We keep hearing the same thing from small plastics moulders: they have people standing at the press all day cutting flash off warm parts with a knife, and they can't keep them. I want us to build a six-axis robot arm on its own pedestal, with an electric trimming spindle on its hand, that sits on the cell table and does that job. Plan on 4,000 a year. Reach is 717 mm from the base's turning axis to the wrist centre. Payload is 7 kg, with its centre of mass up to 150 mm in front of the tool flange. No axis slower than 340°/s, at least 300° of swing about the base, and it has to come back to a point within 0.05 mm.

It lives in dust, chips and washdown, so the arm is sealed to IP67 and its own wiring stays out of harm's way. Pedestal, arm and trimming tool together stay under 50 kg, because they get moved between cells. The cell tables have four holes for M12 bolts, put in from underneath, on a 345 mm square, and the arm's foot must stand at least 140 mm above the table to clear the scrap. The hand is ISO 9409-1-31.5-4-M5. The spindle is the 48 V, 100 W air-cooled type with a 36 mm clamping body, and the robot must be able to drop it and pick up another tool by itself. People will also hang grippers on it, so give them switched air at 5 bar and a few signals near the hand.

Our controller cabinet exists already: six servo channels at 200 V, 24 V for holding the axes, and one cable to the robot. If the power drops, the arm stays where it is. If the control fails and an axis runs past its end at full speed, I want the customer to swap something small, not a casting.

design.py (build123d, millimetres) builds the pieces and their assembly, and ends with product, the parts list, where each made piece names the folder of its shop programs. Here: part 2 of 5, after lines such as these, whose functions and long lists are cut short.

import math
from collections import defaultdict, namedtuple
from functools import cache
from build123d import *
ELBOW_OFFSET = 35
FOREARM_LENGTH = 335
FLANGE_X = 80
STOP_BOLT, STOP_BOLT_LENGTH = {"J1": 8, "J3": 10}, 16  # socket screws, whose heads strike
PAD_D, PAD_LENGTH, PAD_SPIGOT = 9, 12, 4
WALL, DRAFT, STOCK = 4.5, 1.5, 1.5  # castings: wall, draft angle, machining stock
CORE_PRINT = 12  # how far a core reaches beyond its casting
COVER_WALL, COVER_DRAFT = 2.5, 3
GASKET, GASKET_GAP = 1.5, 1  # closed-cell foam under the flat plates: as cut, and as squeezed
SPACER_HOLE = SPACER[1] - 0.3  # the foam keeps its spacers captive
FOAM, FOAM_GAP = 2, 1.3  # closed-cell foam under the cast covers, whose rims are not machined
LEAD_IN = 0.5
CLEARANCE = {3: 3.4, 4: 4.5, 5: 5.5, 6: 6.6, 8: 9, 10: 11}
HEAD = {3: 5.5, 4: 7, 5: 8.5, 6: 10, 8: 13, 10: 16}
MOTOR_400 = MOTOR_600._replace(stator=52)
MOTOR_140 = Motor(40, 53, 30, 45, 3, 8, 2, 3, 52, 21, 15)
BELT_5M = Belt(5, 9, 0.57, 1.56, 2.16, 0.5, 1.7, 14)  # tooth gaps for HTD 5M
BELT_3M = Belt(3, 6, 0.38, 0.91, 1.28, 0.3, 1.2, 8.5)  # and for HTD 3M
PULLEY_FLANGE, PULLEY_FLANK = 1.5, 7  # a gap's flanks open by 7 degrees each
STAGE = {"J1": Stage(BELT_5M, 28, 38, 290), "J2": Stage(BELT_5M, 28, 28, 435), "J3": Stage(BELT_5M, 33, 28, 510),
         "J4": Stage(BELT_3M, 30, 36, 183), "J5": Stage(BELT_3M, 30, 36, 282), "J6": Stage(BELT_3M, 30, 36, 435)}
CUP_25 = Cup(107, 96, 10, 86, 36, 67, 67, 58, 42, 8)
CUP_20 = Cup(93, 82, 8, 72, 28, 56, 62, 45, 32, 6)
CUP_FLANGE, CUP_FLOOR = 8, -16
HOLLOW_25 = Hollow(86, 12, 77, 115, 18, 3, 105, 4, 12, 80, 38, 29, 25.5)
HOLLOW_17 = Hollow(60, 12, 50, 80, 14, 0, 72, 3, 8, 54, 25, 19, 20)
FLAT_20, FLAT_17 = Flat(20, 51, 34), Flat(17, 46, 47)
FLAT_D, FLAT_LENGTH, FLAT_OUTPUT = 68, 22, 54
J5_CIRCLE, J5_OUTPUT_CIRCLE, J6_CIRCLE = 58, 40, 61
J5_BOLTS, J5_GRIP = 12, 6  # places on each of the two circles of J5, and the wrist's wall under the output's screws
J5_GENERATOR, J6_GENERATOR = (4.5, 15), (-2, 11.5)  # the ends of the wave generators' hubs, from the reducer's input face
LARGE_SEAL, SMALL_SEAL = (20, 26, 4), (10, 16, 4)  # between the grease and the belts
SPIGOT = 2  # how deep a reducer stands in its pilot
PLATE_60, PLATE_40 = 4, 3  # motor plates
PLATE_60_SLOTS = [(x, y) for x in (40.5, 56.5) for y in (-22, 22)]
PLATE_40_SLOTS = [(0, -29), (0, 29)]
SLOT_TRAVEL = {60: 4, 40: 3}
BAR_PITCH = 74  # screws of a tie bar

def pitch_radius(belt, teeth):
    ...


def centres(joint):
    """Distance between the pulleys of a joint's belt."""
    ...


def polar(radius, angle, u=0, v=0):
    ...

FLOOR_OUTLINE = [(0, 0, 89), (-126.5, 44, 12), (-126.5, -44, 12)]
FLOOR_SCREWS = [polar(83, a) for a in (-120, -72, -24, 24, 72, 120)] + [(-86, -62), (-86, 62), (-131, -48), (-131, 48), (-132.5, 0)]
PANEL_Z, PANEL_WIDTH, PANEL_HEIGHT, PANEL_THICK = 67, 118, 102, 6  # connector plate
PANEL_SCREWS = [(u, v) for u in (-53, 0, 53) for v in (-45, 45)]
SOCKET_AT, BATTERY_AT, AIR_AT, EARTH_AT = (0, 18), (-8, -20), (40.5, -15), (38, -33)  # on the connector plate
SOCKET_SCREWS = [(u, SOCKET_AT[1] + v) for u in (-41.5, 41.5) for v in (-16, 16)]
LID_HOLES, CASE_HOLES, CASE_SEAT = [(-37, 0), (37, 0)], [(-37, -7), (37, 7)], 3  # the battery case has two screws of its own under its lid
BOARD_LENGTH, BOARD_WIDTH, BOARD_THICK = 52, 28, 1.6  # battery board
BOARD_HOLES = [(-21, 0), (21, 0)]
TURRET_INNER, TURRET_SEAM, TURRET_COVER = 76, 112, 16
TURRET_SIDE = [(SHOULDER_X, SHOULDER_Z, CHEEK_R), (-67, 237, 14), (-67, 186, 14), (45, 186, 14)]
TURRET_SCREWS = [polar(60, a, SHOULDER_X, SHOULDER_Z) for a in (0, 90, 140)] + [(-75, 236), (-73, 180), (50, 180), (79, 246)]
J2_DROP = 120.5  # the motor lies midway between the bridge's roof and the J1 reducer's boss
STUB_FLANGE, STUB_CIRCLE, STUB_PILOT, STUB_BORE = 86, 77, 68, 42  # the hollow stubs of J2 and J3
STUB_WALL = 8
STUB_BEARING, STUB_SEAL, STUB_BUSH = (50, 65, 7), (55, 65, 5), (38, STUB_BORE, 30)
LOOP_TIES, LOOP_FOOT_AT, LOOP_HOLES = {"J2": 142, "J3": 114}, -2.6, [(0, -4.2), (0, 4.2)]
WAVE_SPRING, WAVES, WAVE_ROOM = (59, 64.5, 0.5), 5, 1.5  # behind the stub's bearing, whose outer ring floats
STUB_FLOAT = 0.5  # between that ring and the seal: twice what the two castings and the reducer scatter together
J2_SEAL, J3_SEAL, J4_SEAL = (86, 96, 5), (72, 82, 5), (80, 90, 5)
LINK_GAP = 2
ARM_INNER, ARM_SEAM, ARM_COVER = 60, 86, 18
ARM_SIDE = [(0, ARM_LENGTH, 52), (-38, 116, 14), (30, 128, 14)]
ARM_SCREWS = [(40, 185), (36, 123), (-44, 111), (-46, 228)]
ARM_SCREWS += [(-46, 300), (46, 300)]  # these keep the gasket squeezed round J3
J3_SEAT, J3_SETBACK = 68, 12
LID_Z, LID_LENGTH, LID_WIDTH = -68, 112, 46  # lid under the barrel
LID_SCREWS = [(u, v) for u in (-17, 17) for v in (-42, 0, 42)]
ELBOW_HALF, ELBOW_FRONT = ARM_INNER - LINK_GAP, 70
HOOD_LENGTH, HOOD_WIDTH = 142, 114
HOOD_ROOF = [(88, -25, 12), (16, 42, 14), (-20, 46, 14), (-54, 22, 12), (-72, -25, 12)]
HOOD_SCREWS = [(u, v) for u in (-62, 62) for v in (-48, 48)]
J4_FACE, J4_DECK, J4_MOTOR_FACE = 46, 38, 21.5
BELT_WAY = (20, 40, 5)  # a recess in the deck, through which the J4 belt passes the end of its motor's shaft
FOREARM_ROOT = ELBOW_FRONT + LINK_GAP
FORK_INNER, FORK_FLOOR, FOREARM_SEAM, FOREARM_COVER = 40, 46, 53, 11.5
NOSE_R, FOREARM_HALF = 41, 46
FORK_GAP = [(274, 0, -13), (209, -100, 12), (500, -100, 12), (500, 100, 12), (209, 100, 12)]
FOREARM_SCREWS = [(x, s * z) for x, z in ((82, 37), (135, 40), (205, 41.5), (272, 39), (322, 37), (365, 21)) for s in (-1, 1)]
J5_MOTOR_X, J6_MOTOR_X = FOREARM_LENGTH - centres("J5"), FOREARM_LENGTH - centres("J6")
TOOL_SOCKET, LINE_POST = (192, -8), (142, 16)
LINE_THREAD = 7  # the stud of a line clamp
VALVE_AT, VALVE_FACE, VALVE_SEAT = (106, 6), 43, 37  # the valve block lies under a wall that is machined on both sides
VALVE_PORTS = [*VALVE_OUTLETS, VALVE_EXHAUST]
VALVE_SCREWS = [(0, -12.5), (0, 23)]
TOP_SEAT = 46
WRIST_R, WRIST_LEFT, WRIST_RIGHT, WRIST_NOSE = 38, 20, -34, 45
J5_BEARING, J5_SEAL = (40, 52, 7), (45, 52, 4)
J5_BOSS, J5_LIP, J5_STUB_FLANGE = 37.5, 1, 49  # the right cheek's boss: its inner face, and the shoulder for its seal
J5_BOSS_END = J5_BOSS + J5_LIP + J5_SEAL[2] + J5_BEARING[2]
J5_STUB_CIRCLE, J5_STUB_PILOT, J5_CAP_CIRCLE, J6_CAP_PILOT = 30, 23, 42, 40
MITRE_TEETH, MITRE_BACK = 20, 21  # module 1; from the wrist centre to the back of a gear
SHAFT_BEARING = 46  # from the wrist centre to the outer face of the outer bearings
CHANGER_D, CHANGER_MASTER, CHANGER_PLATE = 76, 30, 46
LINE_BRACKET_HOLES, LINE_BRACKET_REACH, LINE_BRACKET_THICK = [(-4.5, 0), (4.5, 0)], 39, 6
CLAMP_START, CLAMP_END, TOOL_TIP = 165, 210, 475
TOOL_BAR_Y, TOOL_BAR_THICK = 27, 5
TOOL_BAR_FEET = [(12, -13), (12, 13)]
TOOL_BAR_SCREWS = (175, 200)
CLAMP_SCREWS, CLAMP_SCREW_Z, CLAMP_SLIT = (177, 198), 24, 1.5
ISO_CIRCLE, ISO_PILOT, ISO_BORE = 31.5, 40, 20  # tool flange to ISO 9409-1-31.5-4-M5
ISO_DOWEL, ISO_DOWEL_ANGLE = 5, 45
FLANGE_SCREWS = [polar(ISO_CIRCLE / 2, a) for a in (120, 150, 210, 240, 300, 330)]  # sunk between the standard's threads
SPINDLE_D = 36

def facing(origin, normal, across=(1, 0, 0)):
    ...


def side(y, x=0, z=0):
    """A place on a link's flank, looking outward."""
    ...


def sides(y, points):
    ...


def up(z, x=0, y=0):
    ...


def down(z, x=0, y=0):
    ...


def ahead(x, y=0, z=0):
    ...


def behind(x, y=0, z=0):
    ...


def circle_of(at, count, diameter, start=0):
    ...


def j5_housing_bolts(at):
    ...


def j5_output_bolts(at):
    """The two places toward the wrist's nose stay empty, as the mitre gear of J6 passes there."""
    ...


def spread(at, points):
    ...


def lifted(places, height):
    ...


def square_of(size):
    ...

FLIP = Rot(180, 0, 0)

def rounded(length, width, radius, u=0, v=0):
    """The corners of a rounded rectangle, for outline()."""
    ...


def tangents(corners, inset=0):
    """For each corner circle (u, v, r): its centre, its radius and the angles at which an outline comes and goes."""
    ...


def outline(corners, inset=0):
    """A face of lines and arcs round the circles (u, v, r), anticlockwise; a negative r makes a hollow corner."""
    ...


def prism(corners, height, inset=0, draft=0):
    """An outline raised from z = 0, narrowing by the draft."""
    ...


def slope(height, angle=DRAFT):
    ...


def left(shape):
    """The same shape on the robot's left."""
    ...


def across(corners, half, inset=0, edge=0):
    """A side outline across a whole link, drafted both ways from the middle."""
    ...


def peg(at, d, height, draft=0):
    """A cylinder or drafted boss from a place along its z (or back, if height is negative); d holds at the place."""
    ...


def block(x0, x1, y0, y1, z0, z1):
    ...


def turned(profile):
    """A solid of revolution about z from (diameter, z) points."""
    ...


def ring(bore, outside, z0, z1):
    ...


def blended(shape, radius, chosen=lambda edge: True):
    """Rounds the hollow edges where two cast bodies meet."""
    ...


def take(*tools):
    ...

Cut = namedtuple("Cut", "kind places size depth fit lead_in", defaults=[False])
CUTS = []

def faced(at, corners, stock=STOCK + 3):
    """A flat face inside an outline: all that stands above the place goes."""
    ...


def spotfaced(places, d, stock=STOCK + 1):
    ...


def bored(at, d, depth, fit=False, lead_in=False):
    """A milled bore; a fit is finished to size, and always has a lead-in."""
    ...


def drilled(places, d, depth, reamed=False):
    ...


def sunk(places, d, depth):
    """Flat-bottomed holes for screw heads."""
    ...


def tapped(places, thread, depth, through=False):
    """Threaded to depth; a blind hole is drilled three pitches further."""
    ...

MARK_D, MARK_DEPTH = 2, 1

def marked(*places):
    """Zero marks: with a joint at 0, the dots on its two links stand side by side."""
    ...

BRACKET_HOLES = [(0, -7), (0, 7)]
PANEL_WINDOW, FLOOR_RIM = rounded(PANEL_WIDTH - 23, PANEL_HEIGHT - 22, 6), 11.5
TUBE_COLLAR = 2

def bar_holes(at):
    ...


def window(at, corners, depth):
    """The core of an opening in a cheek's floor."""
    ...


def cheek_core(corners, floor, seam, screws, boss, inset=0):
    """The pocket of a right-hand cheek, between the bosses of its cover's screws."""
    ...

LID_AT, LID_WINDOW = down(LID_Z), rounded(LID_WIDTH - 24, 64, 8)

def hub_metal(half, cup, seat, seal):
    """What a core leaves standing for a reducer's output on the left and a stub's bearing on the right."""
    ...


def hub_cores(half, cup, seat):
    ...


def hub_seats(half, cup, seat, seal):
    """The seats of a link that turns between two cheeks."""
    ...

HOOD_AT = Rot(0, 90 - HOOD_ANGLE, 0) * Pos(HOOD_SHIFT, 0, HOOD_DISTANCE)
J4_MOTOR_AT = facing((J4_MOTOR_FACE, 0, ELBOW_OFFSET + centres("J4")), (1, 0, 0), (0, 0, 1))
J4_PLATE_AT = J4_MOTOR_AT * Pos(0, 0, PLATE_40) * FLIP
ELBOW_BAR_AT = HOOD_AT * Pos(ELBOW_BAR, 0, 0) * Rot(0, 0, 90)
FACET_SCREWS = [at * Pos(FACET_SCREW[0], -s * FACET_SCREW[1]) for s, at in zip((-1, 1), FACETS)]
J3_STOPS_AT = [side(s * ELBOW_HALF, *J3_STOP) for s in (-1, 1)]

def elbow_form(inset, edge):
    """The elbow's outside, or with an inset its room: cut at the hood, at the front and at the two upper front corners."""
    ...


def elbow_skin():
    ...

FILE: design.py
@cache
def elbow_core():
    with BuildPart() as core:
        add(elbow_form(WALL, 4))
        add(HOOD_AT * Pos(0, 0, -10) * prism(rounded(HOOD_LENGTH - 10, HOOD_WIDTH - 12, 9), 12 + CORE_PRINT))
        take(*[peg(at * Pos(0, 0, CORE_PRINT + 3), 14, -CORE_PRINT - 17) for at in spread(HOOD_AT, HOOD_SCREWS)])
        take(*[ELBOW_BAR_AT * Pos(0, 0, -11) * prism(rounded(26, 12, 5.5, s * (BAR_PITCH / 2 + 7)), 11 + STOCK) for s in (-1, 1)])
        take(*hub_metal(ELBOW_HALF, CUP_20, J3_SEAT, J3_SEAL), peg(behind(J4_DECK - STOCK, 0, ELBOW_OFFSET), 64, -5))
        take(*[peg(at * Pos(0, 0, STOCK), 12, -18) for at in spread(J4_PLATE_AT, PLATE_40_SLOTS)])
        add(J4_MOTOR_AT * Pos(1, 0, J4_DECK - J4_MOTOR_FACE - 1) * prism(rounded(*BELT_WAY[:2], 6), BELT_WAY[2] + 1))
        add(hub_cores(ELBOW_HALF, CUP_20, J3_SEAT))
        add(ahead(0, 0, ELBOW_OFFSET) * turned([(0, J4_DECK - 4), (40, J4_DECK - 4), (40, J4_FACE + 3.5), (82, J4_FACE + 3.5), (84, ELBOW_FRONT + CORE_PRINT), (0, ELBOW_FRONT + CORE_PRINT)]))
    return core.part


def make_elbow():
    with BuildPart() as elbow:
        add(elbow_skin() - elbow_core())
        for s in (-1, 1):
            faced(side(s * ELBOW_HALF, 0, 33), rounded(160, 180, 10))
        hub_seats(ELBOW_HALF, CUP_20, J3_SEAT, J3_SEAL)
        tapped(J3_STOPS_AT, STOP_BOLT["J3"], STOP_BOLT_LENGTH + 2, through=True)
        # Front: the J4 reducer and its seal
        front = ahead(0, 0, ELBOW_OFFSET)
        faced(front * up(ELBOW_FRONT), rounded(130, 120, 10))
        bored(front * up(ELBOW_FRONT), J4_SEAL[1], J4_SEAL[2], fit=True)
        bored(front * up(J4_FACE + SPIGOT + 3), HOLLOW_17.fixed + 6, 3)
        bored(front * up(J4_FACE + SPIGOT), HOLLOW_17.fixed, SPIGOT, fit=True)
        drilled(circle_of(front * up(J4_FACE), HOLLOW_17.bolts, HOLLOW_17.fixed_circle, 22.5), CLEARANCE[3], J4_FACE - J4_DECK)
        # Behind: the deck, the J4 motor's posts and the hood's joint
        spotfaced([behind(J4_DECK, 0, ELBOW_OFFSET)], 58)
        spotfaced(spread(J4_PLATE_AT, PLATE_40_SLOTS), 20)
        tapped(spread(J4_PLATE_AT, PLATE_40_SLOTS), 4, 8)
        faced(HOOD_AT, rounded(HOOD_LENGTH + 20, HOOD_WIDTH + 16, 10))
        tapped(spread(HOOD_AT, HOOD_SCREWS), 4, 9)
        tapped(bar_holes(ELBOW_BAR_AT), 4, 7.5)
        for at in FACET_SCREWS:
            tapped([at], 5, 11.5)
        marked(side(ELBOW_HALF, 0, ARM_SIDE[0][2] + 4), down(-21.5, ELBOW_FRONT - 4))
    return elbow.part


# ================================================================ Forearm
J5_AT = (FOREARM_LENGTH, 0)
J5_MOTOR_AT = side(FORK_FLOOR, J5_MOTOR_X)
J6_MOTOR_AT = side(-FORK_FLOOR, J6_MOTOR_X)
FOREARM_TIE = (204, -11)  # far from J4, between the two motors, so that the wires twist over a long way
FOREARM_BRACKET = side(FORK_FLOOR, *FOREARM_TIE) * Rot(0, 0, 90)
VALVE_PLACE = up(VALVE_FACE, *VALVE_AT)
VALVE_WALL = VALVE_FACE - VALVE_SEAT


def forearm_side(root, radius):
    """The forearm's outline: a round nose, a slight belly, and two corners at its root."""
    return [(*J5_AT, NOSE_R), (200, FOREARM_HALF - 150, 150), (root + radius, 43 - radius, radius), (root + radius, radius - 43, radius), (200, 150 - FOREARM_HALF, 150)]


def fork_gap(half, inset=0):
    return Plane.XZ.offset(-half).location * prism(FORK_GAP, 2 * half, inset)


@cache
def forearm_skin():
    with BuildPart() as skin:
        add(across(forearm_side(FOREARM_ROOT - STOCK, 11.5), FOREARM_SEAM + STOCK, inset=-0.5))
        take(fork_gap(FORK_INNER + 0.5))
        add([peg(side(FORK_INNER - STOCK, *J5_AT), FLAT_D + 2, 4), peg(side(STOCK - J5_BOSS, *J5_AT), J5_BEARING[1] + 8, 6)])
    return skin.part


@cache
def forearm_core():
    pocket = cheek_core(forearm_side(FOREARM_ROOT + 1, 10), FORK_FLOOR + 1, FOREARM_SEAM, FOREARM_SCREWS, 8.5, inset=4.5)
    with BuildPart() as core:
        add(across(forearm_side(FOREARM_ROOT + 1, 10), FORK_INNER + 0.5, inset=WALL - 0.5, edge=3))
        take(fork_gap(60, -WALL), peg(ahead(FOREARM_ROOT), 90, 10))
        take(VALVE_PLACE * block(-18, 18, -18, 28, -VALVE_WALL - STOCK, 8), peg(up(TOP_SEAT - 8, *LINE_POST), 14, 12), peg(up(TOP_SEAT - 8, *TOOL_SOCKET), 26, 12))
        take(*[peg(at, 8.5, 14) for y in (-FORK_INNER + 3, FORK_INNER - 3) for at in sides(y, FOREARM_SCREWS)])
        add([left(pocket), pocket.cut(peg(side(-FORK_FLOOR, *J5_AT), J5_BEARING[1] + 8, J5_BOSS_END + STOCK - FORK_FLOOR))])
        add([window(at * Pos(0, 0, 1), rounded(46, 44, 6), 9) for at in (J5_MOTOR_AT, J6_MOTOR_AT)])
        add(window(side(FORK_FLOOR + 1, 138), rounded(100, 64, 10), 9))
        add(window(FOREARM_BRACKET * up(1), rounded(19, 20, 4, 16.5), 9))
        add(window(side(-FORK_FLOOR - 1, 113, 4), rounded(44, 54, 10), 9))
        add(window(side(-FORK_FLOOR - 1, 231), rounded(68, 54, 10), 9))
        add(peg(side(-FORK_INNER + 6, *J5_AT), J5_STUB_FLANGE + 1 - 2 * STOCK, 20))
        add(peg(side(FORK_INNER - 4, *J5_AT), FLAT_20.mouth - 2 * STOCK, 16))
    return core.part


def make_forearm():
    with BuildPart() as forearm:
        add(forearm_skin() - forearm_core())
        # Root: the J4 reducer and the cable tube
        faced(behind(FOREARM_ROOT), rounded(120, 104, 10))
        bored(behind(FOREARM_ROOT), HOLLOW_17.pilot, SPIGOT, fit=True)
        bored(behind(FOREARM_ROOT + SPIGOT), HOLLOW_17.shaft, TUBE_COLLAR)
        bored(behind(FOREARM_ROOT + SPIGOT + TUBE_COLLAR), HOLLOW_17.bore - 1.5, 6, lead_in=True)
        tapped(circle_of(behind(FOREARM_ROOT), HOLLOW_17.bolts, HOLLOW_17.ring_circle, 22.5), 3, 7)
        # Flanks: cover joints, motor seats, J5 reducer on the left, seal and support bearing on the right
        for y in (-FOREARM_SEAM, FOREARM_SEAM):
            faced(side(y, 224), rounded(320, 104, 10))
            tapped(sides(y, FOREARM_SCREWS), 3, 7)
        for at in (J5_MOTOR_AT, J6_MOTOR_AT):
            faced(at, rounded(47, 72, 4.5), 2)
            tapped(spread(at, PLATE_40_SLOTS), 4, FORK_FLOOR - FORK_INNER, through=True)
        faced(FOREARM_BRACKET, rounded(14, 28, 4.5), 2)
        tapped(spread(FOREARM_BRACKET, BRACKET_HOLES), 4, FORK_FLOOR - FORK_INNER, through=True)
        spotfaced([side(FORK_FLOOR, *J5_AT)], 64, 2)
        bored(side(FORK_FLOOR, *J5_AT), FLAT_20.mouth, FORK_FLOOR - FORK_INNER + STOCK, fit=True)
        drilled(j5_housing_bolts(side(FORK_FLOOR, *J5_AT)), CLEARANCE[3], FORK_FLOOR - FORK_INNER + STOCK)
        tapped(circle_of(side(FORK_FLOOR, *J5_AT), 3, J5_CAP_CIRCLE, 30), 3, FORK_FLOOR - FORK_INNER + STOCK, through=True)
        spotfaced([side(-J5_BOSS_END, *J5_AT)], J5_BEARING[1] + 10)
        bored(side(-J5_BOSS_END, *J5_AT), J5_BEARING[1], J5_BEARING[2] + J5_SEAL[2], fit=True)
        bored(side(-J5_BOSS - J5_LIP, *J5_AT), J5_STUB_FLANGE + 1, J5_LIP + STOCK)
        # The valve block's seat is milled with the cutter's side, through the left window
        faced(facing((VALVE_AT[0], VALVE_AT[1] - 19, VALVE_SEAT - 7), (0, 1, 0)), rounded(43, 14, 6.5), FORK_FLOOR - VALVE_AT[1] + 20)
        # Top: the fork's inner faces, the valve block, the tool socket and the line's post
        faced(up(-37, FOREARM_LENGTH + 3, FORK_INNER - 11), rounded(98, 22, 10.5), 80)
        faced(up(-32, FOREARM_LENGTH, 11 - J5_BOSS), rounded(84, 22, 10.5), 66)
        faced(VALVE_PLACE, rounded(34, 46, 6, 0, 5), 4)
        drilled(spread(VALVE_PLACE, VALVE_SCREWS), CLEARANCE[3], VALVE_WALL)
        tapped(spread(VALVE_PLACE, VALVE_PORTS), 5, VALVE_WALL, through=True)
        spotfaced([up(TOP_SEAT, *TOOL_SOCKET)], 36)
        tapped([up(TOP_SEAT, *TOOL_SOCKET)], 16, 8, through=True)
        spotfaced([up(TOP_SEAT - 1, *LINE_POST)], 16, 4)
        tapped([up(TOP_SEAT - 1, *LINE_POST)], 6, LINE_THREAD, through=True)
        marked(down(-45, FOREARM_ROOT + 12), down(-NOSE_R - 0.8, FOREARM_LENGTH, -FORK_INNER - 4))
    return forearm.part


# ================================================================ Wrist
GREASE_PLUGS = [up(WRIST_R - 1, 0, 6), down(1 - WRIST_R, 0, 6)]  # inlet and outlet
NOSE_BORE, NOSE_FLAT = 6, WRIST_LEFT - SPIGOT - 5  # behind the J6 cap's pilot the nose's core is flat, and leaves a full wall under the J5 seat


@cache
def wrist_skin():
    with BuildPart() as skin:
        add(peg(side(-0.001) * Pos(0, 0, -0.001), 2 * WRIST_R + 1, J5_BOSS - 1.5, DRAFT))
        fillet(skin.faces().sort_by(Axis.Y)[0].edges(), 3)
        add(peg(side(0.001) * Pos(0, 0, -0.001), 2 * WRIST_R + 1, WRIST_LEFT + 2, DRAFT))
        add(peg(ahead(14), FLAT_D, WRIST_NOSE + STOCK - 14) - peg(side(WRIST_LEFT + STOCK), FLAT_D, 20, -2))
    return blended(skin.part, 5, lambda edge: edge.center().Y < WRIST_LEFT)


@cache
def wrist_core():
    with BuildPart() as core:
        add(peg(side(WRIST_RIGHT + 7), 2 * (WRIST_R - WALL), -(WRIST_LEFT - WRIST_RIGHT - 16.5)))
        fillet(core.edges().filter_by(GeomType.CIRCLE), 3)
        take(*[peg(at, 14, -8) for at in GREASE_PLUGS])
        add(peg(ahead(20), J6_CAP_PILOT - 2 * STOCK, WRIST_NOSE + CORE_PRINT - 20) - block(0, WRIST_NOSE - NOSE_BORE + STOCK, NOSE_FLAT, 30, -30, 30))
        add(peg(side(WRIST_LEFT + CORE_PRINT), 28, -CORE_PRINT - 12))
        add(peg(side(WRIST_RIGHT - CORE_PRINT), J5_STUB_PILOT - 2 * STOCK, -CORE_PRINT - 10))
    return core.part


def make_wrist():
    with BuildPart() as wrist:
        add(wrist_skin() - wrist_core())
        # Left: the output of the J5 reducer
        spotfaced([side(WRIST_LEFT)], FLAT_D + 3, 16)
        bored(side(WRIST_LEFT), FLAT_OUTPUT, SPIGOT, fit=True)
        drilled(j5_output_bolts(side(WRIST_LEFT - SPIGOT)), CLEARANCE[3], J5_GRIP)
        # Right: the stub, and holes for the key that reaches the reducer's screws
        spotfaced([side(WRIST_RIGHT)], 51, 5)
        bored(side(WRIST_RIGHT), J5_STUB_PILOT, 7, fit=True)
        sunk(j5_output_bolts(side(WRIST_RIGHT)), 6.5, WRIST_LEFT - WRIST_RIGHT - SPIGOT - J5_GRIP)
        tapped(circle_of(side(WRIST_RIGHT), 6, J5_STUB_CIRCLE), 3, 7, through=True)
        # Nose: the J6 cap and reducer
        faced(ahead(WRIST_NOSE), rounded(80, 80, 30))
        bored(ahead(WRIST_NOSE), J6_CAP_PILOT, NOSE_BORE, fit=True)
        tapped(circle_of(ahead(WRIST_NOSE), 6, J6_CIRCLE, 30), 3, 9)
        spotfaced(GREASE_PLUGS, 10, 3)
        tapped(GREASE_PLUGS, 4, 8, through=True)
        marked(down(0.3 - WRIST_R, 0, WRIST_RIGHT + 3))
    return wrist.part


# ================================================================ Covers and gaskets
COVER_SEAT, FOREARM_SEAT = 4.5, 3.5  # from a cover's rim to the seat of a screw's head
CROWN = 0.2  # how far a cover's curved back lies under its named height


def shell_form(corners, height, bevel, crown, inset=0):
    """A cover's outside, or with an inset its inside: a drafted skirt and a bevel, blended, under a back that curves away outside (x0, x1) with a radius."""
    skirt = height - bevel - inset * 0.4
    lower = prism(corners, skirt, inset, COVER_DRAFT)
    upper = up(skirt) * prism(corners, height - inset - skirt, inset + slope(skirt, COVER_DRAFT), 45)
    form = lower.fuse(upper)
    form = form.fillet(5 - inset, [e for e in form.edges() if e.bounding_box().size.Z < 0.01 and e.center().Z > 1])
    x0, x1, radius = crown
    middle = height - CROWN - radius
    return form & Plane.XZ.offset(-500).location * prism([(x0, middle, radius), (x1, middle, radius)], 1000, inset)


def pad_diameter(thread):
    return CLEARANCE[thread] + 2


def screwed_shell(rim, outside, inside, screws, thread, seat=COVER_SEAT):
    """A die-cast cover whose screws lie in scallops that open toward its rim; a pad under each sets the gasket's squeeze."""
    edge = outline(rim).outer_wire()
    places = [facing((u, v, 0), (0, 0, 1), edge.closest_points((u, v, 0))[0] - Vector(u, v)) for u, v in screws]
    scallop = lambda r, draft: prism([(0, 0, r), (20, 0, r + 5)], 60, draft=draft)
    well = HEAD[thread] / 2 + 0.75
    with BuildPart() as cover:
        add(outside)
        take(inside.cut(*[at * scallop(well + COVER_WALL, -COVER_DRAFT) for at in places]))
        take(*[at * scallop(well, -COVER_DRAFT) for at in lifted(places, seat)])
        add([peg(at, pad_diameter(thread), -FOAM_GAP, COVER_DRAFT) for at in places])
        take(*[peg(at, CLEARANCE[thread], seat + FOAM_GAP) for at in lifted(places, -FOAM_GAP)])
    return cover.part


def cover(form, screws, thread, seat=COVER_SEAT):
    return screwed_shell(form[0], shell_form(*form), shell_form(*form, COVER_WALL), screws, thread, seat)


def clamp_seat(at):
    """The thread for a clamp of the tool line, in a boss that stands inside a cover along the die's pull."""
    middle = (at * up(-LINE_THREAD / 2)).position
    add(peg(up(0, middle.X, middle.Y), 12, 60, -COVER_DRAFT) & at * block(-15, 15, -15, 15, -LINE_THREAD, -1))
    tapped([at], 6, LINE_THREAD, through=True)


TURRET_CLAMP, ARM_CLAMP = up(TURRET_COVER - CROWN, 40, -310), up(ARM_COVER - CROWN, 0, -230)
FOREARM_COVER_SIDE = forearm_side(FOREARM_ROOT + 1, 10)
TURRET_COVER_FORM = (TURRET_SIDE, TURRET_COVER, 7, (32, 48, 1000))
ARM_COVER_FORM = (ARM_SIDE, ARM_COVER, 10, (-3, 3, 260))
FOREARM_COVER_FORM = (FOREARM_COVER_SIDE, FOREARM_COVER + CROWN, 4.5, (125, 400, 200))


@cache
def make_turret_cover_right():
    return cover(TURRET_COVER_FORM, TURRET_SCREWS, 4)


def make_turret_cover_left():
    with BuildPart() as part:
        add(make_turret_cover_right())
        mirror(about=Plane.XZ, mode=Mode.REPLACE)
        clamp_seat(TURRET_CLAMP)
    return part.part


@cache
def make_arm_cover_right():
    return cover(ARM_COVER_FORM, ARM_SCREWS, 4)


def make_arm_cover_left():
    with BuildPart() as part:
        add(make_arm_cover_right())
        mirror(about=Plane.XZ, mode=Mode.REPLACE)
        clamp_seat(ARM_CLAMP)
    return part.part


def make_forearm_cover():
    return cover(FOREARM_COVER_FORM, FOREARM_SCREWS, 3, FOREARM_SEAT)


HOOD_RIM = rounded(HOOD_LENGTH, HOOD_WIDTH, 14)


def hood_form(inset=0):
    form = prism(HOOD_RIM, 70, inset, COVER_DRAFT) & Plane.XZ.offset(-70).location * prism(HOOD_ROOF, 140, inset)
    form = form.solid()
    roof = [f for f in form.faces() if f.normal_at().Z > 0.2]
    return form.fillet(6 - inset, [e for f in roof for e in f.edges() if sum(e in g.edges() for g in roof) == 1])


def hood_clamp():
    """A place on the roof's front slope."""
    centre, radius, roof, _ = tangents(HOOD_ROOF)[1]
    return Pos(centre.X, 0, centre.Y) * Rot(0, 90 - math.degrees(roof), 0) * Pos(36, 33, radius)

def make_elbow_hood():
    with BuildPart() as hood:
        add(screwed_shell(HOOD_RIM, hood_form(), hood_form(COVER_WALL), HOOD_SCREWS, 4))
        clamp_seat(hood_clamp())
    return hood.part


def gasket(corners, band, screws, hole=SPACER_HOLE - 0.2, thickness=GASKET):
    with BuildPart() as part:
        with BuildSketch():
            add(outline(corners))
            add(outline(corners, band), mode=Mode.SUBTRACT)
            with Locations(*screws):
                Circle(hole / 2 + 2)
            add(outline(corners), mode=Mode.INTERSECT)
            with Locations(*screws):
                Circle(hole / 2 + 0.1, mode=Mode.SUBTRACT)
        extrude(amount=thickness)
    return part.part


LID_OUTLINE = rounded(LID_WIDTH, LID_LENGTH, 5)
PANEL_OUTLINE = rounded(PANEL_WIDTH, PANEL_HEIGHT, 5)


def make_turret_gasket():
    return gasket(TURRET_SIDE, 5, TURRET_SCREWS, pad_diameter(4), FOAM)


def make_arm_gasket():
    return gasket(ARM_SIDE, 4, ARM_SCREWS, pad_diameter(4), FOAM)


def make_forearm_gasket():
    return gasket(FOREARM_COVER_SIDE, 4, FOREARM_SCREWS, pad_diameter(3), FOAM)


def make_hood_gasket():
    return gasket(HOOD_RIM, 5, HOOD_SCREWS, pad_diameter(4), FOAM)


def make_floor_gasket():
    return gasket(FLOOR_OUTLINE, FLOOR_RIM, FLOOR_SCREWS)


def window_gasket(corners, window, screws):
    with BuildPart() as part:
        add(flat(corners, GASKET, screws, SPACER_HOLE))
        take(prism(window, GASKET))
    return part.part


def make_panel_gasket():
    return window_gasket(PANEL_OUTLINE, PANEL_WINDOW, PANEL_SCREWS)


def make_lid_gasket():
    return window_gasket(LID_OUTLINE, LID_WINDOW, LID_SCREWS)


# ================================================================ Sheet pieces
SHEET, FLOOR_THICK, BAR_WIDTH = 2, 4, 12
TIE_SLOT, TIE_PITCH = (6, 3), 8  # slots for cable ties
# Brackets: thickness, which is also the bend's inside radius; the foot, its holes and their thread; the leg's reach and height, and the heights of its ties.
Bracket = namedtuple("Bracket", "thick foot holes thread reach height ties")
BRACKET = Bracket(3, (12, 26, 3), BRACKET_HOLES, 4, 21, 57, (24, 48))
LOOP_BRACKETS = {joint: Bracket(2.5, (11, 19, 5), LOOP_HOLES, 3, 9, tie + 9, (tie,)) for joint, tie in LOOP_TIES.items()}


def flat(corners, thickness, holes, d):
    with BuildPart() as plate:
        with BuildSketch():
            add(outline(corners))
            with Locations(*holes):
                Circle(d / 2, mode=Mode.SUBTRACT)
        extrude(amount=thickness)
    return plate.part


def make_floor_plate():
    return flat(FLOOR_OUTLINE, FLOOR_THICK, FLOOR_SCREWS, CLEARANCE[4])


def make_barrel_lid():
    return flat(LID_OUTLINE, SHEET, LID_SCREWS, CLEARANCE[4])


STRAP_SEAT = down(0.3, *EARTH_AT)  # stays bare for the earth strap
UNION_THREAD, UNION_HEX, UNION_TAIL = 10, 12, 19  # the air inlet, a bulkhead union M10 x 1


def make_connector_plate():
    with BuildPart() as plate:
        add(flat(PANEL_OUTLINE, PANEL_THICK, PANEL_SCREWS, CLEARANCE[4]))
        take(prism(rounded(66, 35, 2, *SOCKET_AT), PANEL_THICK), prism(rounded(65, 20, 2, *BATTERY_AT), PANEL_THICK), peg(up(0, *AIR_AT), UNION_THREAD + 0.5, PANEL_THICK))
        inside = lambda at, points: [place * FLIP for place in spread(at, points)]
        spotfaced([STRAP_SEAT], 12, STRAP_SEAT.position.Z)
        tapped(inside(up(0), [*SOCKET_SCREWS, EARTH_AT]), 4, PANEL_THICK, through=True)
        tapped(inside(up(0, *BATTERY_AT), LID_HOLES + CASE_HOLES), 3, PANEL_THICK, through=True)
    return plate.part


def motor_plate(motor, corners, thickness, slots):
    with BuildPart() as plate:
        with BuildSketch():
            add(outline(corners))
            Circle(motor.pilot / 2 + 0.15, mode=Mode.SUBTRACT)
            with Locations(*slots):
                SlotCenterToCenter(SLOT_TRAVEL[motor.flange], CLEARANCE[motor.thread + 1], mode=Mode.SUBTRACT)
        extrude(amount=thickness)
        tapped(circle_of(up(thickness), 4, motor.circle, 45), motor.thread, thickness, through=True)
    return plate.part


def make_motor_plate_60():
    return motor_plate(MOTOR_400, rounded(95, 60, 6, 17.5), PLATE_60, PLATE_60_SLOTS)


def make_motor_plate_40():
    return motor_plate(MOTOR_140, [(17, 17, 4), (3, 30, 5), (-3, 30, 5), (-17, 17, 4), (-17, -17, 4), (-3, -30, 5), (3, -30, 5), (17, -17, 4)], PLATE_40, PLATE_40_SLOTS)


def make_tie_bar():
    with BuildPart() as bar:
        add(flat(rounded(BAR_PITCH + 11, BAR_WIDTH, 4), SHEET, [(-BAR_PITCH / 2, 0), (BAR_PITCH / 2, 0)], CLEARANCE[4]))
        with BuildSketch():
            with GridLocations(TIE_PITCH, 0, 8, 1):
                SlotOverall(*TIE_SLOT, rotation=90)
        extrude(amount=SHEET, mode=Mode.SUBTRACT)
    return bar.part


def bent_angle(back, reach, height, thickness, width, radius):
    """A strip that lies on z = 0 from x = -back, and is bent up round an inside radius to stand at x = reach."""
    with BuildPart() as strip:
        with BuildSketch(Plane.XZ) as section:
            Polygon((-back, 0), (reach + thickness, 0), (reach + thickness, height), (reach, height), (reach, thickness), (-back, thickness), align=None)
            fillet(section.vertices().sort_by_distance((reach, thickness, 0))[0], radius)
            fillet(section.vertices().sort_by_distance((reach + thickness, 0, 0))[0], radius + thickness)
        extrude(amount=width / 2, both=True)
    return strip.part


def tie_slots(b):
    return [z + s * TIE_PITCH / 2 for z in b.ties for s in (-1, 1)]


def slotted_bracket(b):
    with BuildPart() as bracket:
        add(bent_angle(0, b.reach, b.height, b.thick, BAR_WIDTH, b.thick))
        add(prism(rounded(*b.foot), b.thick))
        take(*[peg(at, CLEARANCE[b.thread], b.thick) for at in spread(up(0), b.holes)])
        take(*[extrude_slot(ahead(b.reach, 0, z), *TIE_SLOT, b.thick) for z in tie_slots(b)])
    return bracket.part


def make_tie_bracket():
    return slotted_bracket(BRACKET)


def make_j2_loop_bracket():
    return slotted_bracket(LOOP_BRACKETS["J2"])


def make_j3_loop_bracket():
    return slotted_bracket(LOOP_BRACKETS["J3"])


LINE_BRACKET_CLAMP = up(LINE_BRACKET_THICK, -LINE_BRACKET_REACH)


def make_line_bracket():
    with BuildPart() as bracket:
        add(prism([(2, 0, 8), (-LINE_BRACKET_REACH, 0, 8)], LINE_BRACKET_THICK))
        drilled(spread(up(LINE_BRACKET_THICK), LINE_BRACKET_HOLES), CLEARANCE[4], LINE_BRACKET_THICK)
        tapped([LINE_BRACKET_CLAMP], 6, LINE_BRACKET_THICK, through=True)
    return bracket.part


TOOL_BAR_WIDTH, TOOL_BAR_TIP, TOOL_BAR_NECK, TOOL_BAR_HEEL, TOOL_BAR_BEND = 38, 20, 30, 4, 6.5
TOOL_BAR_HEIGHT = CLAMP_END - CHANGER_PLATE - 2


def make_tool_bar():
    with BuildPart() as bar:
        add(bent_angle(-TOOL_BAR_HEEL, TOOL_BAR_Y, TOOL_BAR_HEIGHT, TOOL_BAR_THICK, TOOL_BAR_WIDTH, TOOL_BAR_BEND))
        with BuildSketch(Plane.YZ):
            Polygon((TOOL_BAR_WIDTH / 2, TOOL_BAR_NECK), (TOOL_BAR_WIDTH / 2, TOOL_BAR_HEIGHT), (TOOL_BAR_TIP / 2, TOOL_BAR_HEIGHT), align=None)
            mirror(about=Plane.YZ)
        extrude(amount=2 * TOOL_BAR_Y, mode=Mode.SUBTRACT)
        take(*[peg(at, CLEARANCE[5], TOOL_BAR_THICK) for at in spread(up(0), TOOL_BAR_FEET)])
        take(*[peg(ahead(TOOL_BAR_Y, 0, x - CHANGER_PLATE), CLEARANCE[4], TOOL_BAR_THICK) for x in TOOL_BAR_SCREWS])
    return bar.part


def make_battery_board():
    return flat(rounded(BOARD_LENGTH, BOARD_WIDTH, 2), BOARD_THICK, BOARD_HOLES, 3.2)


# ================================================================ Turned pieces
# A profile is a list of steps (diameter, from z, to z), for the outside and for the bore; every edge that stands out is chamfered.
Lathe = namedtuple("Lathe", "outside bore chamfer")
FIT = 0.03  # the play of a pilot, or of a hub on its shaft
SNUG, TIGHT, STUB_TIGHT = 0.008, 0.01, 0.015  # what a shaft or a stub is over its size under a bearing; each lies within m5
KEYS = {5: (10, 3, 2.3), 2: (8, 1.2, 1)}  # DIN 6885 keys by width: length, depth in the shaft, depth in the hub


def stepped(steps, chamfer):
    """(diameter, z) points along steps; chamfer is positive on an outside and negative in a bore."""
    points = []
    for k, (d, z0, z1) in enumerate(steps):
        rise = [min(abs(chamfer), (d - steps[j][0]) * math.copysign(0.25, chamfer)) if 0 <= j < len(steps) else abs(chamfer) for j in (k - 1, k + 1)]
        a, b = (round(max(c, 0), 2) for c in rise)
        points += [(d - math.copysign(2 * a, chamfer), z0), (d, z0 + a)] if a else [(d, z0)]
        points += [(d, z1 - b), (d - math.copysign(2 * b, chamfer), z1)] if b else [(d, z1)]
    return points


def lathe(outside, bore=(), chamfer=LEAD_IN):
    """Revolves the piece that is being built."""
    inside = stepped(bore, -chamfer)[::-1] if bore else [(0, outside[-1][2]), (0, outside[0][1])]
    with BuildSketch(Plane.XZ) as section:
        Polygon(*[(d / 2, z) for d, z in stepped(outside, chamfer) + inside], align=None)
    revolve(Plane.XZ * section.sketch_local, Axis.Z)
    CUTS.append(Cut("lathe", [], Lathe(outside, bore, chamfer), 0, False))


def clip_groove(d, z0, z1):
    take(ring(d, 2 * d, z0, z1))
    CUTS.append(Cut("groove", [], (d, z0, z1), 0, False))


def keyseat(shaft, width, z):
    """The pocket for a key whose middle is at z, toward +x."""
    length, depth, _ = KEYS[width]
    at = facing((shaft / 2, 0, z), (1, 0, 0), (0, 0, 1))
    take(extrude_slot(at * Pos(0, 0, -depth), length, width, depth))
    CUTS.append(Cut("keyseat", [at], (length, width), depth, True))


def extrude_slot(at, length, width, height):
    half = (length - width) / 2
    return at * prism([(half, 0, width / 2), (-half, 0, width / 2)], height)


def keyway(bore, width, length):
    reach = bore / 2 + KEYS[width][2]
    take(block(0, reach, -width / 2, width / 2, 0, length))
    CUTS.append(Cut("keyway", [], (width, reach), length, True))


def tip_diameter(belt, teeth):
    return round(2 * (pitch_radius(belt, teeth) - belt.line), 2)


def tooth_gap(belt, teeth):
    """The gap on +x, for outline(): a round root, flanks that open, and a tip radius on each side that runs into the rim."""
    rim, flank = tip_diameter(belt, teeth) / 2, Vector(*polar(1, PULLEY_FLANK))
    root = Vector(rim - belt.depth + belt.root, 0)
    start = root + flank.rotate(Axis.Z, 90) * (belt.root + belt.tip)
    tip = start + flank * (math.sqrt((rim - belt.tip) ** 2 - start.cross(flank).Z ** 2) - start.dot(flank))
    beyond = tip + tip.normalized() * (belt.tip + 1) + flank.rotate(Axis.Z, 90) * 0.1
    return [(tip.X, tip.Y, -belt.tip), (root.X, 0, belt.root), (tip.X, -tip.Y, -belt.tip), (beyond.X, -beyond.Y, 0.99), (beyond.X, beyond.Y, 0.99)]


def grooves(belt, teeth, at, length):
    """A pulley's tooth gaps, from the place inward."""
    gap = up(-length) * prism(tooth_gap(belt, teeth), length)
    take(*[at * Rot(0, 0, 360 * k / teeth) * gap for k in range(teeth)])
    CUTS.append(Cut("grooves", [at], (belt, teeth), length, False))


def pulley_length(belt):
    return belt.width + 3


def motor_pulley(motor, belt, teeth):
    """Its flange is on the motor's side; the driven pulley's flange guards the belt's other edge."""
    tip, length = tip_diameter(belt, teeth), pulley_length(belt)
    with BuildPart() as pulley:
        lathe([(round(tip) + 4, 0, PULLEY_FLANGE), (tip, PULLEY_FLANGE, length)], [(motor.shaft + FIT, 0, length)], 0.3)
        grooves(belt, teeth, up(length), length - PULLEY_FLANGE)
        keyway(motor.shaft, motor.key, length)
    return pulley.part


def input_pulley(motor, belt, teeth, hub, hub_length):
    tip, length = tip_diameter(belt, teeth), hub_length + pulley_length(belt)
    with BuildPart() as pulley:
        lathe([(hub, 0, hub_length), (tip, hub_length, length - PULLEY_FLANGE), (round(tip) + 4, length - PULLEY_FLANGE, length)], [(motor.shaft + FIT, 0, length)], 0.3)
        grooves(belt, teeth, down(hub_length), pulley_length(belt) - PULLEY_FLANGE)
        keyway(motor.shaft, motor.key, length)
    return pulley.part


def set_screw_places(hub, z):
    return [Rot(0, 0, a) * ahead(hub / 2, 0, z) for a in (0, 90)]


def hollow_pulley(unit, belt, teeth, hub, thread):
    tip, length = tip_diameter(belt, teeth), pulley_length(belt)
    with BuildPart() as pulley:
        lathe([(tip, 0, length - PULLEY_FLANGE), (round(tip) + 3, length - PULLEY_FLANGE, length), (hub, length, length + HOLLOW_HUB)], [(unit.shaft + FIT, 0, length + HOLLOW_HUB)], 0.3)
        grooves(belt, teeth, down(0), length - PULLEY_FLANGE)
        tapped(set_screw_places(hub, length + HOLLOW_HUB / 2), thread, (hub - unit.shaft) / 2 + 1, through=True)
    return pulley.part


LARGE_HUB, SMALL_HUB, HOLLOW_HUB = 3.5, 4.5, 8
J1_HUB, J4_HUB = 50, 35


def make_motor_pulley_5m():  # for J1 and J2
    return motor_pulley(MOTOR_400, BELT_5M, STAGE["J2"].driver)


def make_j3_motor_pulley():
    return motor_pulley(MOTOR_400, BELT_5M, STAGE["J3"].driver)


def make_motor_pulley_3m():
    return motor_pulley(MOTOR_140, BELT_3M, STAGE["J5"].driver)


def make_input_pulley_5m():
    return input_pulley(MOTOR_400, BELT_5M, STAGE["J2"].driven, 21.5, LARGE_HUB)


def make_input_pulley_3m():
    return input_pulley(MOTOR_140, BELT_3M, STAGE["J5"].driven, 13, SMALL_HUB)


def make_j1_pulley():
    return hollow_pulley(HOLLOW_25, BELT_5M, STAGE["J1"].driven, J1_HUB, 4)


def make_j4_pulley():
    return hollow_pulley(HOLLOW_17, BELT_3M, STAGE["J4"].driven, J4_HUB, 3)


# Shafts: z = 0 is the outer face of the bearing behind the pulley.
LARGE_END = LARGE_HUB + pulley_length(BELT_5M)
SMALL_END = SMALL_HUB + pulley_length(BELT_3M)
LARGE_KEYS, J5_KEYS, MITRE_KEYS = (8.5, -16.5), (7.5, -15.5), (7.5, -31)
CAP_BEARING = CUP_FLANGE + 5  # from a cup reducer's seat to the outer face of its cap's bearing
END_FLOAT = 0.3  # the cap's bearing locates the input shaft, and its tip bearing floats
LARGE_TIP = CUP_FLOOR - CAP_BEARING + END_FLOAT  # the shoulder for the bearing in the reducer's output
COLLAR, LARGE_GENERATOR = -10.5, 12  # the collar that the seal runs on ends at the wave generator's hub, which is so long
CLIP_GROOVE = (10, COLLAR - LARGE_GENERATOR - 1.3, COLLAR - LARGE_GENERATOR)  # for the DIN 6799 clip behind a wave generator
J5_TIP = FORK_INNER - FORK_FLOOR - J5_GENERATOR[1] - 5  # where a washer clamps the tip bearing and the generator against the collar


def make_input_shaft():
    with BuildPart() as shaft:
        lathe([(8 + SNUG, LARGE_TIP - 5, LARGE_TIP), (10.5, LARGE_TIP, -26.5), (14, -26.5, COLLAR), (LARGE_SEAL[0], COLLAR, -5),
               (17 + TIGHT, -5, -0.3), (14, -0.3, LARGE_END - 0.3)], chamfer=0.3)
        clip_groove(*CLIP_GROOVE)
        tapped([up(LARGE_END - 0.3)], MOTOR_400.end, 10)
        for z in LARGE_KEYS:
            keyseat(14, 5, z)
    return shaft.part


def make_j5_shaft():
    with BuildPart() as shaft:
        lathe([(8 + SNUG, J5_TIP + 0.3, COLLAR), (SMALL_SEAL[0], COLLAR, -5), (8 + SNUG, -5, SMALL_END - 0.3)], chamfer=0.3)
        for at in (up(SMALL_END - 0.3), down(J5_TIP + 0.3)):
            tapped([at], MOTOR_140.end, 6)
        for z in J5_KEYS:
            keyseat(8, 2, z)
    return shaft.part


def make_mitre_shaft():
    inner = MITRE_BACK - SHAFT_BEARING
    with BuildPart() as shaft:
        lathe([(8 + SNUG, inner - 12, inner + 5), (SMALL_SEAL[0], inner + 5, -5), (8 + SNUG, -5, SMALL_END - 0.3)], chamfer=0.3)
        tapped([up(SMALL_END - 0.3)], MOTOR_140.end, 6)
        for z in MITRE_KEYS:
            keyseat(8, 2, z)
    return shaft.part


CAP_RIM, CAP_SINK, GREASE_CIRCLE = 4, 2, 55  # the screws' heads are sunk, so that the belts pass 2 above them
BELT_LINE = {"J2": math.degrees(math.asin(J2_DROP / centres("J2"))), "J3": math.degrees(math.acos(J3_SETBACK / centres("J3")))}


def grease_ports(joint):
    """Inlet and outlet, closed by sealing screws: outside the pulley's flange, one between the belt's runs and one opposite."""
    return circle_of(up(CAP_RIM), 2, GREASE_CIRCLE, -BELT_LINE[joint])


def input_cap(joint, cup):
    inner = -LARGE_SEAL[2] - LEAD_IN
    with BuildPart() as cap:
        lathe([(32, inner, -SPIGOT), (cup.pilot - FIT, -SPIGOT, 0), (cup.flange, 0, CAP_RIM), (42, CAP_RIM, 7)], [(LARGE_SEAL[1], inner, 5), (23, 5, 7)])
        screws = circle_of(up(CAP_RIM), cup.bolts, cup.circle)
        drilled(screws, CLEARANCE[5], CAP_RIM)
        sunk(screws, HEAD[5] + 0.5, CAP_SINK)
        tapped(grease_ports(joint), 3, CAP_RIM + SPIGOT, through=True)
    return cap.part


def make_j2_cap():
    return input_cap("J2", CUP_25)


def make_j3_cap():
    return input_cap("J3", CUP_20)


def make_j5_cap():
    inner = -5 - SMALL_SEAL[2] - LEAD_IN
    with BuildPart() as cap:
        lathe([(22, inner, -7.5), (FLAT_20.mouth - FIT, -7.5, 0), (50, 0, 2)], [(SMALL_SEAL[1], inner, 0), (14, 0, 2)], 0.3)
        drilled(circle_of(up(2), 3, J5_CAP_CIRCLE, 30), CLEARANCE[3], 2)
    return cap.part


J6_FACE = FLANGE_X - 10 - FLAT_LENGTH


def make_j6_cap():
    rim, inner, lip = J6_FACE - WRIST_NOSE, MITRE_BACK - WRIST_NOSE, SHAFT_BEARING - WRIST_NOSE
    with BuildPart() as cap:
        lathe([(22, inner, -5), (J6_CAP_PILOT - FIT, -5, 0), (FLAT_D, 0, rim), (FLAT_17.mouth - FIT, rim, rim + 1.5)], [(16, inner, lip), (14, lip, rim + 1.5)], 0.3)
        drilled(circle_of(up(rim), 6, J6_CIRCLE, 30), CLEARANCE[3], rim)
    return cap.part


STUB_PLAY = 0.1  # the stub lines itself up with the reducer before its screws are tightened
STUB_SHOULDER = STUB_WALL + LINK_GAP + STUB_SEAL[2] + 2 * STUB_FLOAT


def make_hollow_stub():
    end = -STUB_SHOULDER - STUB_BEARING[2]
    with BuildPart() as stub:
        lathe([(STUB_BEARING[0] + STUB_TIGHT, end, -STUB_SHOULDER), (STUB_SEAL[0], -STUB_SHOULDER, -STUB_WALL), (STUB_PILOT - STUB_PLAY, -STUB_WALL, 0), (STUB_FLANGE, 0, 4)], [(STUB_BORE, end, 4)], 1)
        drilled(circle_of(up(4), 6, STUB_CIRCLE, 30), CLEARANCE[4], 4)
    return stub.part


J5_STUB_TOP = J5_BOSS_END + WRIST_RIGHT


def make_j5_stub():
    inner, lip, journal = MITRE_BACK + WRIST_RIGHT, SHAFT_BEARING + WRIST_RIGHT, J5_STUB_TOP - J5_BEARING[2]
    with BuildPart() as stub:
        lathe([(J5_STUB_PILOT - FIT, inner, 0), (J5_STUB_FLANGE, 0, 3), (J5_SEAL[0], 3, journal), (J5_BEARING[0] + STUB_TIGHT, journal, J5_STUB_TOP)],
              [(SMALL_SEAL[1], inner, lip), (14, lip, J5_STUB_TOP)], 0.3)
        screws = circle_of(up(J5_STUB_TOP), 6, J5_STUB_CIRCLE)
        drilled(screws, CLEARANCE[3], J5_STUB_TOP)
        sunk(screws, 6, 3.5)
    return stub.part


def make_stop_pad():
    with BuildPart() as pad:
        lathe([(PAD_SPIGOT - 0.05, -PAD_SPIGOT, 0), (PAD_D, 0, PAD_LENGTH)], chamfer=0.3)
    return pad.part


TUBE_WALL, TUBE_DRAFT, TUBE_ABOVE = 1.2, 0.5, 10
GATE_FLAT = 0.8  # on the collar's rim, so that the gate's vestige clears the recess


def cable_tube(unit, outside, below):
    """Moulded; z = 0 is the collar's seat."""
    across_at = lambda z: outside + 2 * slope(z, TUBE_DRAFT)
    collar, bore = unit.shaft - 0.2, 2 * TUBE_WALL
    with BuildPart() as tube:
        add(turned([(across_at(-below) - bore, -below), (across_at(-below), -below), (outside, 0), (collar, 0), (collar, TUBE_COLLAR), (outside, TUBE_COLLAR),
                    (across_at(TUBE_COLLAR - TUBE_ABOVE), TUBE_ABOVE), (across_at(TUBE_ABOVE) - bore, TUBE_ABOVE)]))
        roots = [e for e in tube.edges().filter_by(GeomType.CIRCLE) if abs(2 * e.radius - outside) < 0.01]
        fillet(roots, TUBE_WALL / 2)
        take(block(collar / 2 - GATE_FLAT, collar, -collar, collar, 0, TUBE_COLLAR))
    return tube.part


def make_j1_cable_tube():
    return cable_tube(HOLLOW_25, HOLLOW_25.bore - 2.2, 62)


def make_j4_cable_tube():
    return cable_tube(HOLLOW_17, HOLLOW_17.bore - 1.7, 52)


def make_tool_flange():
    with BuildPart() as flange:
        lathe([(24 - FIT, -SPIGOT, 0), (FLAT_OUTPUT, 0, 4), (ISO_PILOT - FIT, 4, 10)], [(10, -SPIGOT, 4), (ISO_BORE, 4, 10)])
        drilled(spread(up(10), FLANGE_SCREWS), CLEARANCE[3], 10)
        sunk(spread(up(10), FLANGE_SCREWS), 6, 6)
        sunk([up(4, FLAT_OUTPUT / 2 - 2.5)], MARK_D, MARK_DEPTH)  # the zero mark of J6
        tapped(circle_of(up(10), 4, ISO_CIRCLE), 5, 10, through=True)
        drilled([up(10, *polar(ISO_CIRCLE / 2, ISO_DOWEL_ANGLE))], ISO_DOWEL, 10, reamed=True)
    return flange.part


CLAMP_LENGTH = CLAMP_END - CLAMP_START
CLAMP_OUTLINE = [(TOOL_BAR_Y - 8, 23, 8), (8 - TOOL_BAR_Y, 23, 8), (14 - TOOL_BAR_Y, -10, 14), (TOOL_BAR_Y - 14, -10, 14)]


def clamp_screws():
    return [facing((-TOOL_BAR_Y + 10, CLAMP_SCREW_Z, x - CLAMP_START), (-1, 0, 0), (0, 1, 0)) for x in CLAMP_SCREWS]


def clamp_flanks():
    return [facing((s * TOOL_BAR_Y, 0, x - CLAMP_START), (s, 0, 0), (0, 1, 0)) for s in (-1, 1) for x in TOOL_BAR_SCREWS]


def slit(at, width, length):
    """A saw cut that stands on the place, opens toward its +x and runs along its -y."""
    take(at * block(0, 40, -length, 0, 0, width))
    CUTS.append(Cut("slit", [at], width, length, False))


def clamp_profile():
    """The extrusion that the clamp is sawn from."""
    with BuildPart() as profile:
        with BuildSketch():
            add(outline(CLAMP_OUTLINE))
            Circle(SPINDLE_D / 2 - 0.75, mode=Mode.SUBTRACT)
        extrude(amount=CLAMP_LENGTH)
    return profile.part


def make_spindle_clamp():
    with BuildPart() as clamp:
        add(clamp_profile())
        bored(up(CLAMP_LENGTH), SPINDLE_D, CLAMP_LENGTH, fit=True)
        slit(facing((CLAMP_SLIT / 2, SPINDLE_D / 2 - 2, 0), (-1, 0, 0), (0, 1, 0)), CLAMP_SLIT, CLAMP_LENGTH)
        sunk(lifted(clamp_screws(), 10), 7.5, 10)
        drilled(clamp_screws(), CLEARANCE[4], TOOL_BAR_Y - 10)
        tapped(lifted(clamp_screws(), 10 - TOOL_BAR_Y - CLAMP_SLIT / 2), 4, 10)
        tapped(clamp_flanks(), 4, TOOL_BAR_Y - SPINDLE_D / 2 + 0.5, through=True)
    return clamp.part


# ================================================================ Bought parts
def screw(thread, length, head, height, key):
    with BuildPart() as part:
        add(turned([(0, -length), (thread * 0.76, -length), (thread, thread * 0.12 - length), (thread, 0), *head, (0, height)]))
        with BuildSketch(Plane.XY.offset(height)):
            RegularPolygon(key / 2, 6, major_radius=False)
        extrude(amount=-0.55 * height, mode=Mode.SUBTRACT)
    return part.part


def cap_screw(thread, length):
    """ISO 4762."""
    d = HEAD[thread]
    return screw(thread, length, [(d, 0), (d, 0.9 * thread), (d - 0.2 * thread, thread)], thread, {3: 2.5, 4: 3, 5: 4, 6: 5, 8: 6, 10: 8}[thread])


def button_screw(thread, length):
    """ISO 7380."""
    d, k, key = {3: (5.7, 1.65, 2), 4: (7.6, 2.2, 2.5), 5: (9.5, 2.75, 3), 6: (10.5, 3.3, 4)}[thread]
    return screw(thread, length, [(d, 0), (d, 0.15 * k), (0.85 * d, 0.6 * k), (0.5 * d, k)], k, key)


def set_screw(thread, length):
    """ISO 4026."""
    return turned([(0, -length), (thread * 0.76, -length), (thread, thread * 0.12 - length), (thread, 0), (thread / 2, 0), (thread / 2, -thread / 2), (0, -thread / 2)])


def inner_ring(bore, outside, width):
    return ring(bore, bore + 0.32 * (outside - bore), 0, width)


def outer_ring(bore, outside, width):
    inner, land = bore + 0.32 * (outside - bore) + 0.1, outside - 0.3 * (outside - bore)
    return turned([(inner, 0.3), (land, 0.3), (land, 0), (outside, 0), (outside, width), (land, width), (land, width - 0.3), (inner, width - 0.3)])


def lip_seal(shaft, outside, width):
    """Its flat back is on z = 0, and the lip points to -z."""
    k = min(1, (outside - shaft) / 10)
    return turned([(outside, 0), (outside, -width), (outside - 2.4 * k, -width), (outside - 2.4 * k, -1.2), (shaft + 4 * k, -1.2), (shaft + 3 * k, 0.8 - width),
                   (shaft + k, 0.8 - width), (shaft, 1.6 - width), (shaft, 2 - width), (shaft + 1.6 * k, 0)])


def cable_bush():
    """Its flange lies on z = 0."""
    bore, outside, length = STUB_BUSH
    return turned([(bore + 2, 2), (outside + 12, 2), (outside + 12, 0), (outside, 0), (outside, 2.5 - length), (outside - 1, 2 - length), (bore + 2, 2 - length), (bore, 3 - length), (bore, 1)])


def wave_spring():
    """One open turn of waves, drawn 0.1 into each of its seats."""
    bore, outside, strip = WAVE_SPRING
    rise = lambda angle: WAVE_ROOM / 2 + ((WAVE_ROOM - strip) / 2 + 0.1) * math.cos(math.radians(WAVES * angle))
    section = lambda z: Wire.make_polygon([(d / 2, 0, z + s * strip / 2) for d, s in ((bore, -1), (outside, -1), (outside, 1), (bore, 1))])
    return Solid.make_loft([Rot(0, 0, angle) * section(rise(angle)) for angle in range(0, 360, 30 // WAVES)])


def hexagon(across_flats, z0, z1):
    """Its flats look along x."""
    return up(z0) * Solid.extrude(Face(Wire.make_polygon([polar(across_flats / math.sqrt(3), a) for a in range(30, 390, 60)])), (0, 0, z1 - z0))


def nut(thread, across_flats, height):
    return hexagon(across_flats, 0, height) - peg(up(0), thread, height)


def dowel(d, length):
    """ISO 2338."""
    return turned([(0, 0), *stepped([(d, 0, length)], d / 10), (0, length)])


WASHERS = {5: (5.3, 20, 1.5), 3: (3.2, 12, 1)}  # bore, outside, thickness
FOOT_WASHER = (10.5, 20, 2)  # spreads the load of a base bolt's head over the casting


def washer(bore, outside, thickness):
    return ring(bore, outside, 0, thickness)


def e_clip():
    """DIN 6799 for a groove of 10; it opens toward +x."""
    return ring(10, 20, 0, 1.2) - block(0, 10, -4.2, 4.2, 0, 1.2) - block(9, 11, -10, 10, 0, 1.2)


def parallel_key(width):
    """DIN 6885 A; it lies on z = 0."""
    return extrude_slot(Pos(), KEYS[width][0], width, width)


def timing_belt(joint):
    """Round the driven pulley at the origin and the motor's on +x; the teeth are drawn on the free runs only."""
    belt, driver, driven, _ = STAGE[joint]
    wheels = [(0, 0, tip_diameter(belt, driven) / 2), (centres(joint), 0, tip_diameter(belt, driver) / 2)]
    teeth = []
    for (a, ra, _, angle), (b, rb, _, _) in zip(tangents(wheels), tangents(wheels)[::-1]):
        normal = Vector(math.cos(angle), math.sin(angle))
        start, run = a + normal * ra, b + normal * rb - a - normal * ra
        teeth += [start + run.normalized() * (belt.pitch * k) for k in range(3, int(run.length / belt.pitch) - 2)]
    with BuildPart() as part:
        with BuildSketch():
            add(outline(wheels, -belt.back))
            add(outline(wheels), mode=Mode.SUBTRACT)
            with Locations(*teeth):
                Circle(belt.back * 0.8)
        extrude(amount=belt.width / 2, both=True)
    return part.part


# A servo motor in four parts: z = 0 is the flange's face, the shaft points to +z and the sockets to +x.
def motor_section(m, z0, z1, grooved=True):
    body = block(-m.flange / 2, m.flange / 2, -m.flange / 2, m.flange / 2, z0, z1) & peg(up(z0), m.corners, z1 - z0)
    corner = m.circle / 2 * math.sqrt(0.5) + 15 - HEAD[m.thread] / 2 - 0.5
    return body.cut(*[up(z0, *at) * prism(rounded(30, 30, 4), z1 - z0) for at in square_of(2 * corner)]) if grooved else body


def motor_flange(m):
    return m.thread + 2


def pulley_start(m):
    return 7.5 if m.flange == 60 else 3.5


def rotor_end(m):
    return pulley_start(m) + pulley_length(BELT_5M if m.flange == 60 else BELT_3M)


def power_socket(m):
    return m.flange / 2, -m.stator - m.brake / 2


def encoder_socket(m):
    return m.flange / 2, -m.stator - m.brake - m.encoder / 2


def motor_stator(m):
    with BuildPart() as stator:
        add([motor_section(m, -motor_flange(m), 0, False), motor_section(m, -m.stator, -motor_flange(m)), peg(up(0), m.pilot, 2.5)])
        take(*[peg(at, CLEARANCE[m.thread], -motor_flange(m)) for at in circle_of(up(0), 4, m.circle, 45)])
        take(turned([(0, -m.stator), (m.flange / 2 + 0.6, -m.stator), (m.flange / 2 + 0.6, -9), (m.shaft + 3.1, -9), (m.shaft + 3.1, 3), (0, 3)]))
    return stator.part


def motor_brake(m):
    x, z = power_socket(m)
    with BuildPart() as brake:
        add(motor_section(m, -m.stator - m.brake, -m.stator))
        take(peg(up(-m.stator), m.shaft + 0.1, -m.brake), block(x - 6.2, x, -5.1, 5.1, z - 3.6, z + 3.6))
    return brake.part


def motor_encoder(m):
    (x, z), top = encoder_socket(m), -m.stator - m.brake
    d = m.circle - HEAD[m.thread] - 4
    with BuildPart() as encoder:
        add(turned([(0, top), (d, top), (d, top - m.encoder + 3), (d - 6, top - m.encoder), (0, top - m.encoder)]))
        add(block(0, x, -7, 7, z - 4, z + 4))
        take(peg(up(top), m.shaft / 2 + 0.1, -7), block(x - 3.2, x, -4.6, 4.6, z - 2.3, z + 2.3))
    return encoder.part


def motor_rotor(m):
    """With the key that the motor is sold with, and a tapped end."""
    tail, shoulder, end = -m.stator - m.brake, pulley_start(m), rotor_end(m) - 0.3
    length, depth, _ = KEYS[m.key]
    with BuildPart() as rotor:
        add(turned([(0, tail - 6), (m.shaft / 2, tail - 6), (m.shaft / 2, tail + 0.5), (m.shaft, tail + 0.5), (m.shaft, 1 - m.stator), (m.flange / 2, 1 - m.stator), (m.flange / 2, -10),
                    (m.shaft + 3, -10), (m.shaft + 3, shoulder), (m.shaft, shoulder), (m.shaft, end), (0, end)]))
        add(facing((m.shaft / 2 - depth, 0, (shoulder + end) / 2), (1, 0, 0), (0, 0, 1)) * parallel_key(m.key))
        take(peg(up(end), m.end, -2 * m.end))
    return rotor.part


def keyed_bore(shaft, width, z0, z1):
    return [peg(up(z0), shaft + FIT, z1 - z0), block(0, shaft / 2 + KEYS[width][2], -width / 2, width / 2, z0, z1)]


# A cup reducer in three parts: z = 0 is the flange's seat, and the output looks to -z.
def o_ring_size(cup):
    return cup.pilot + 8
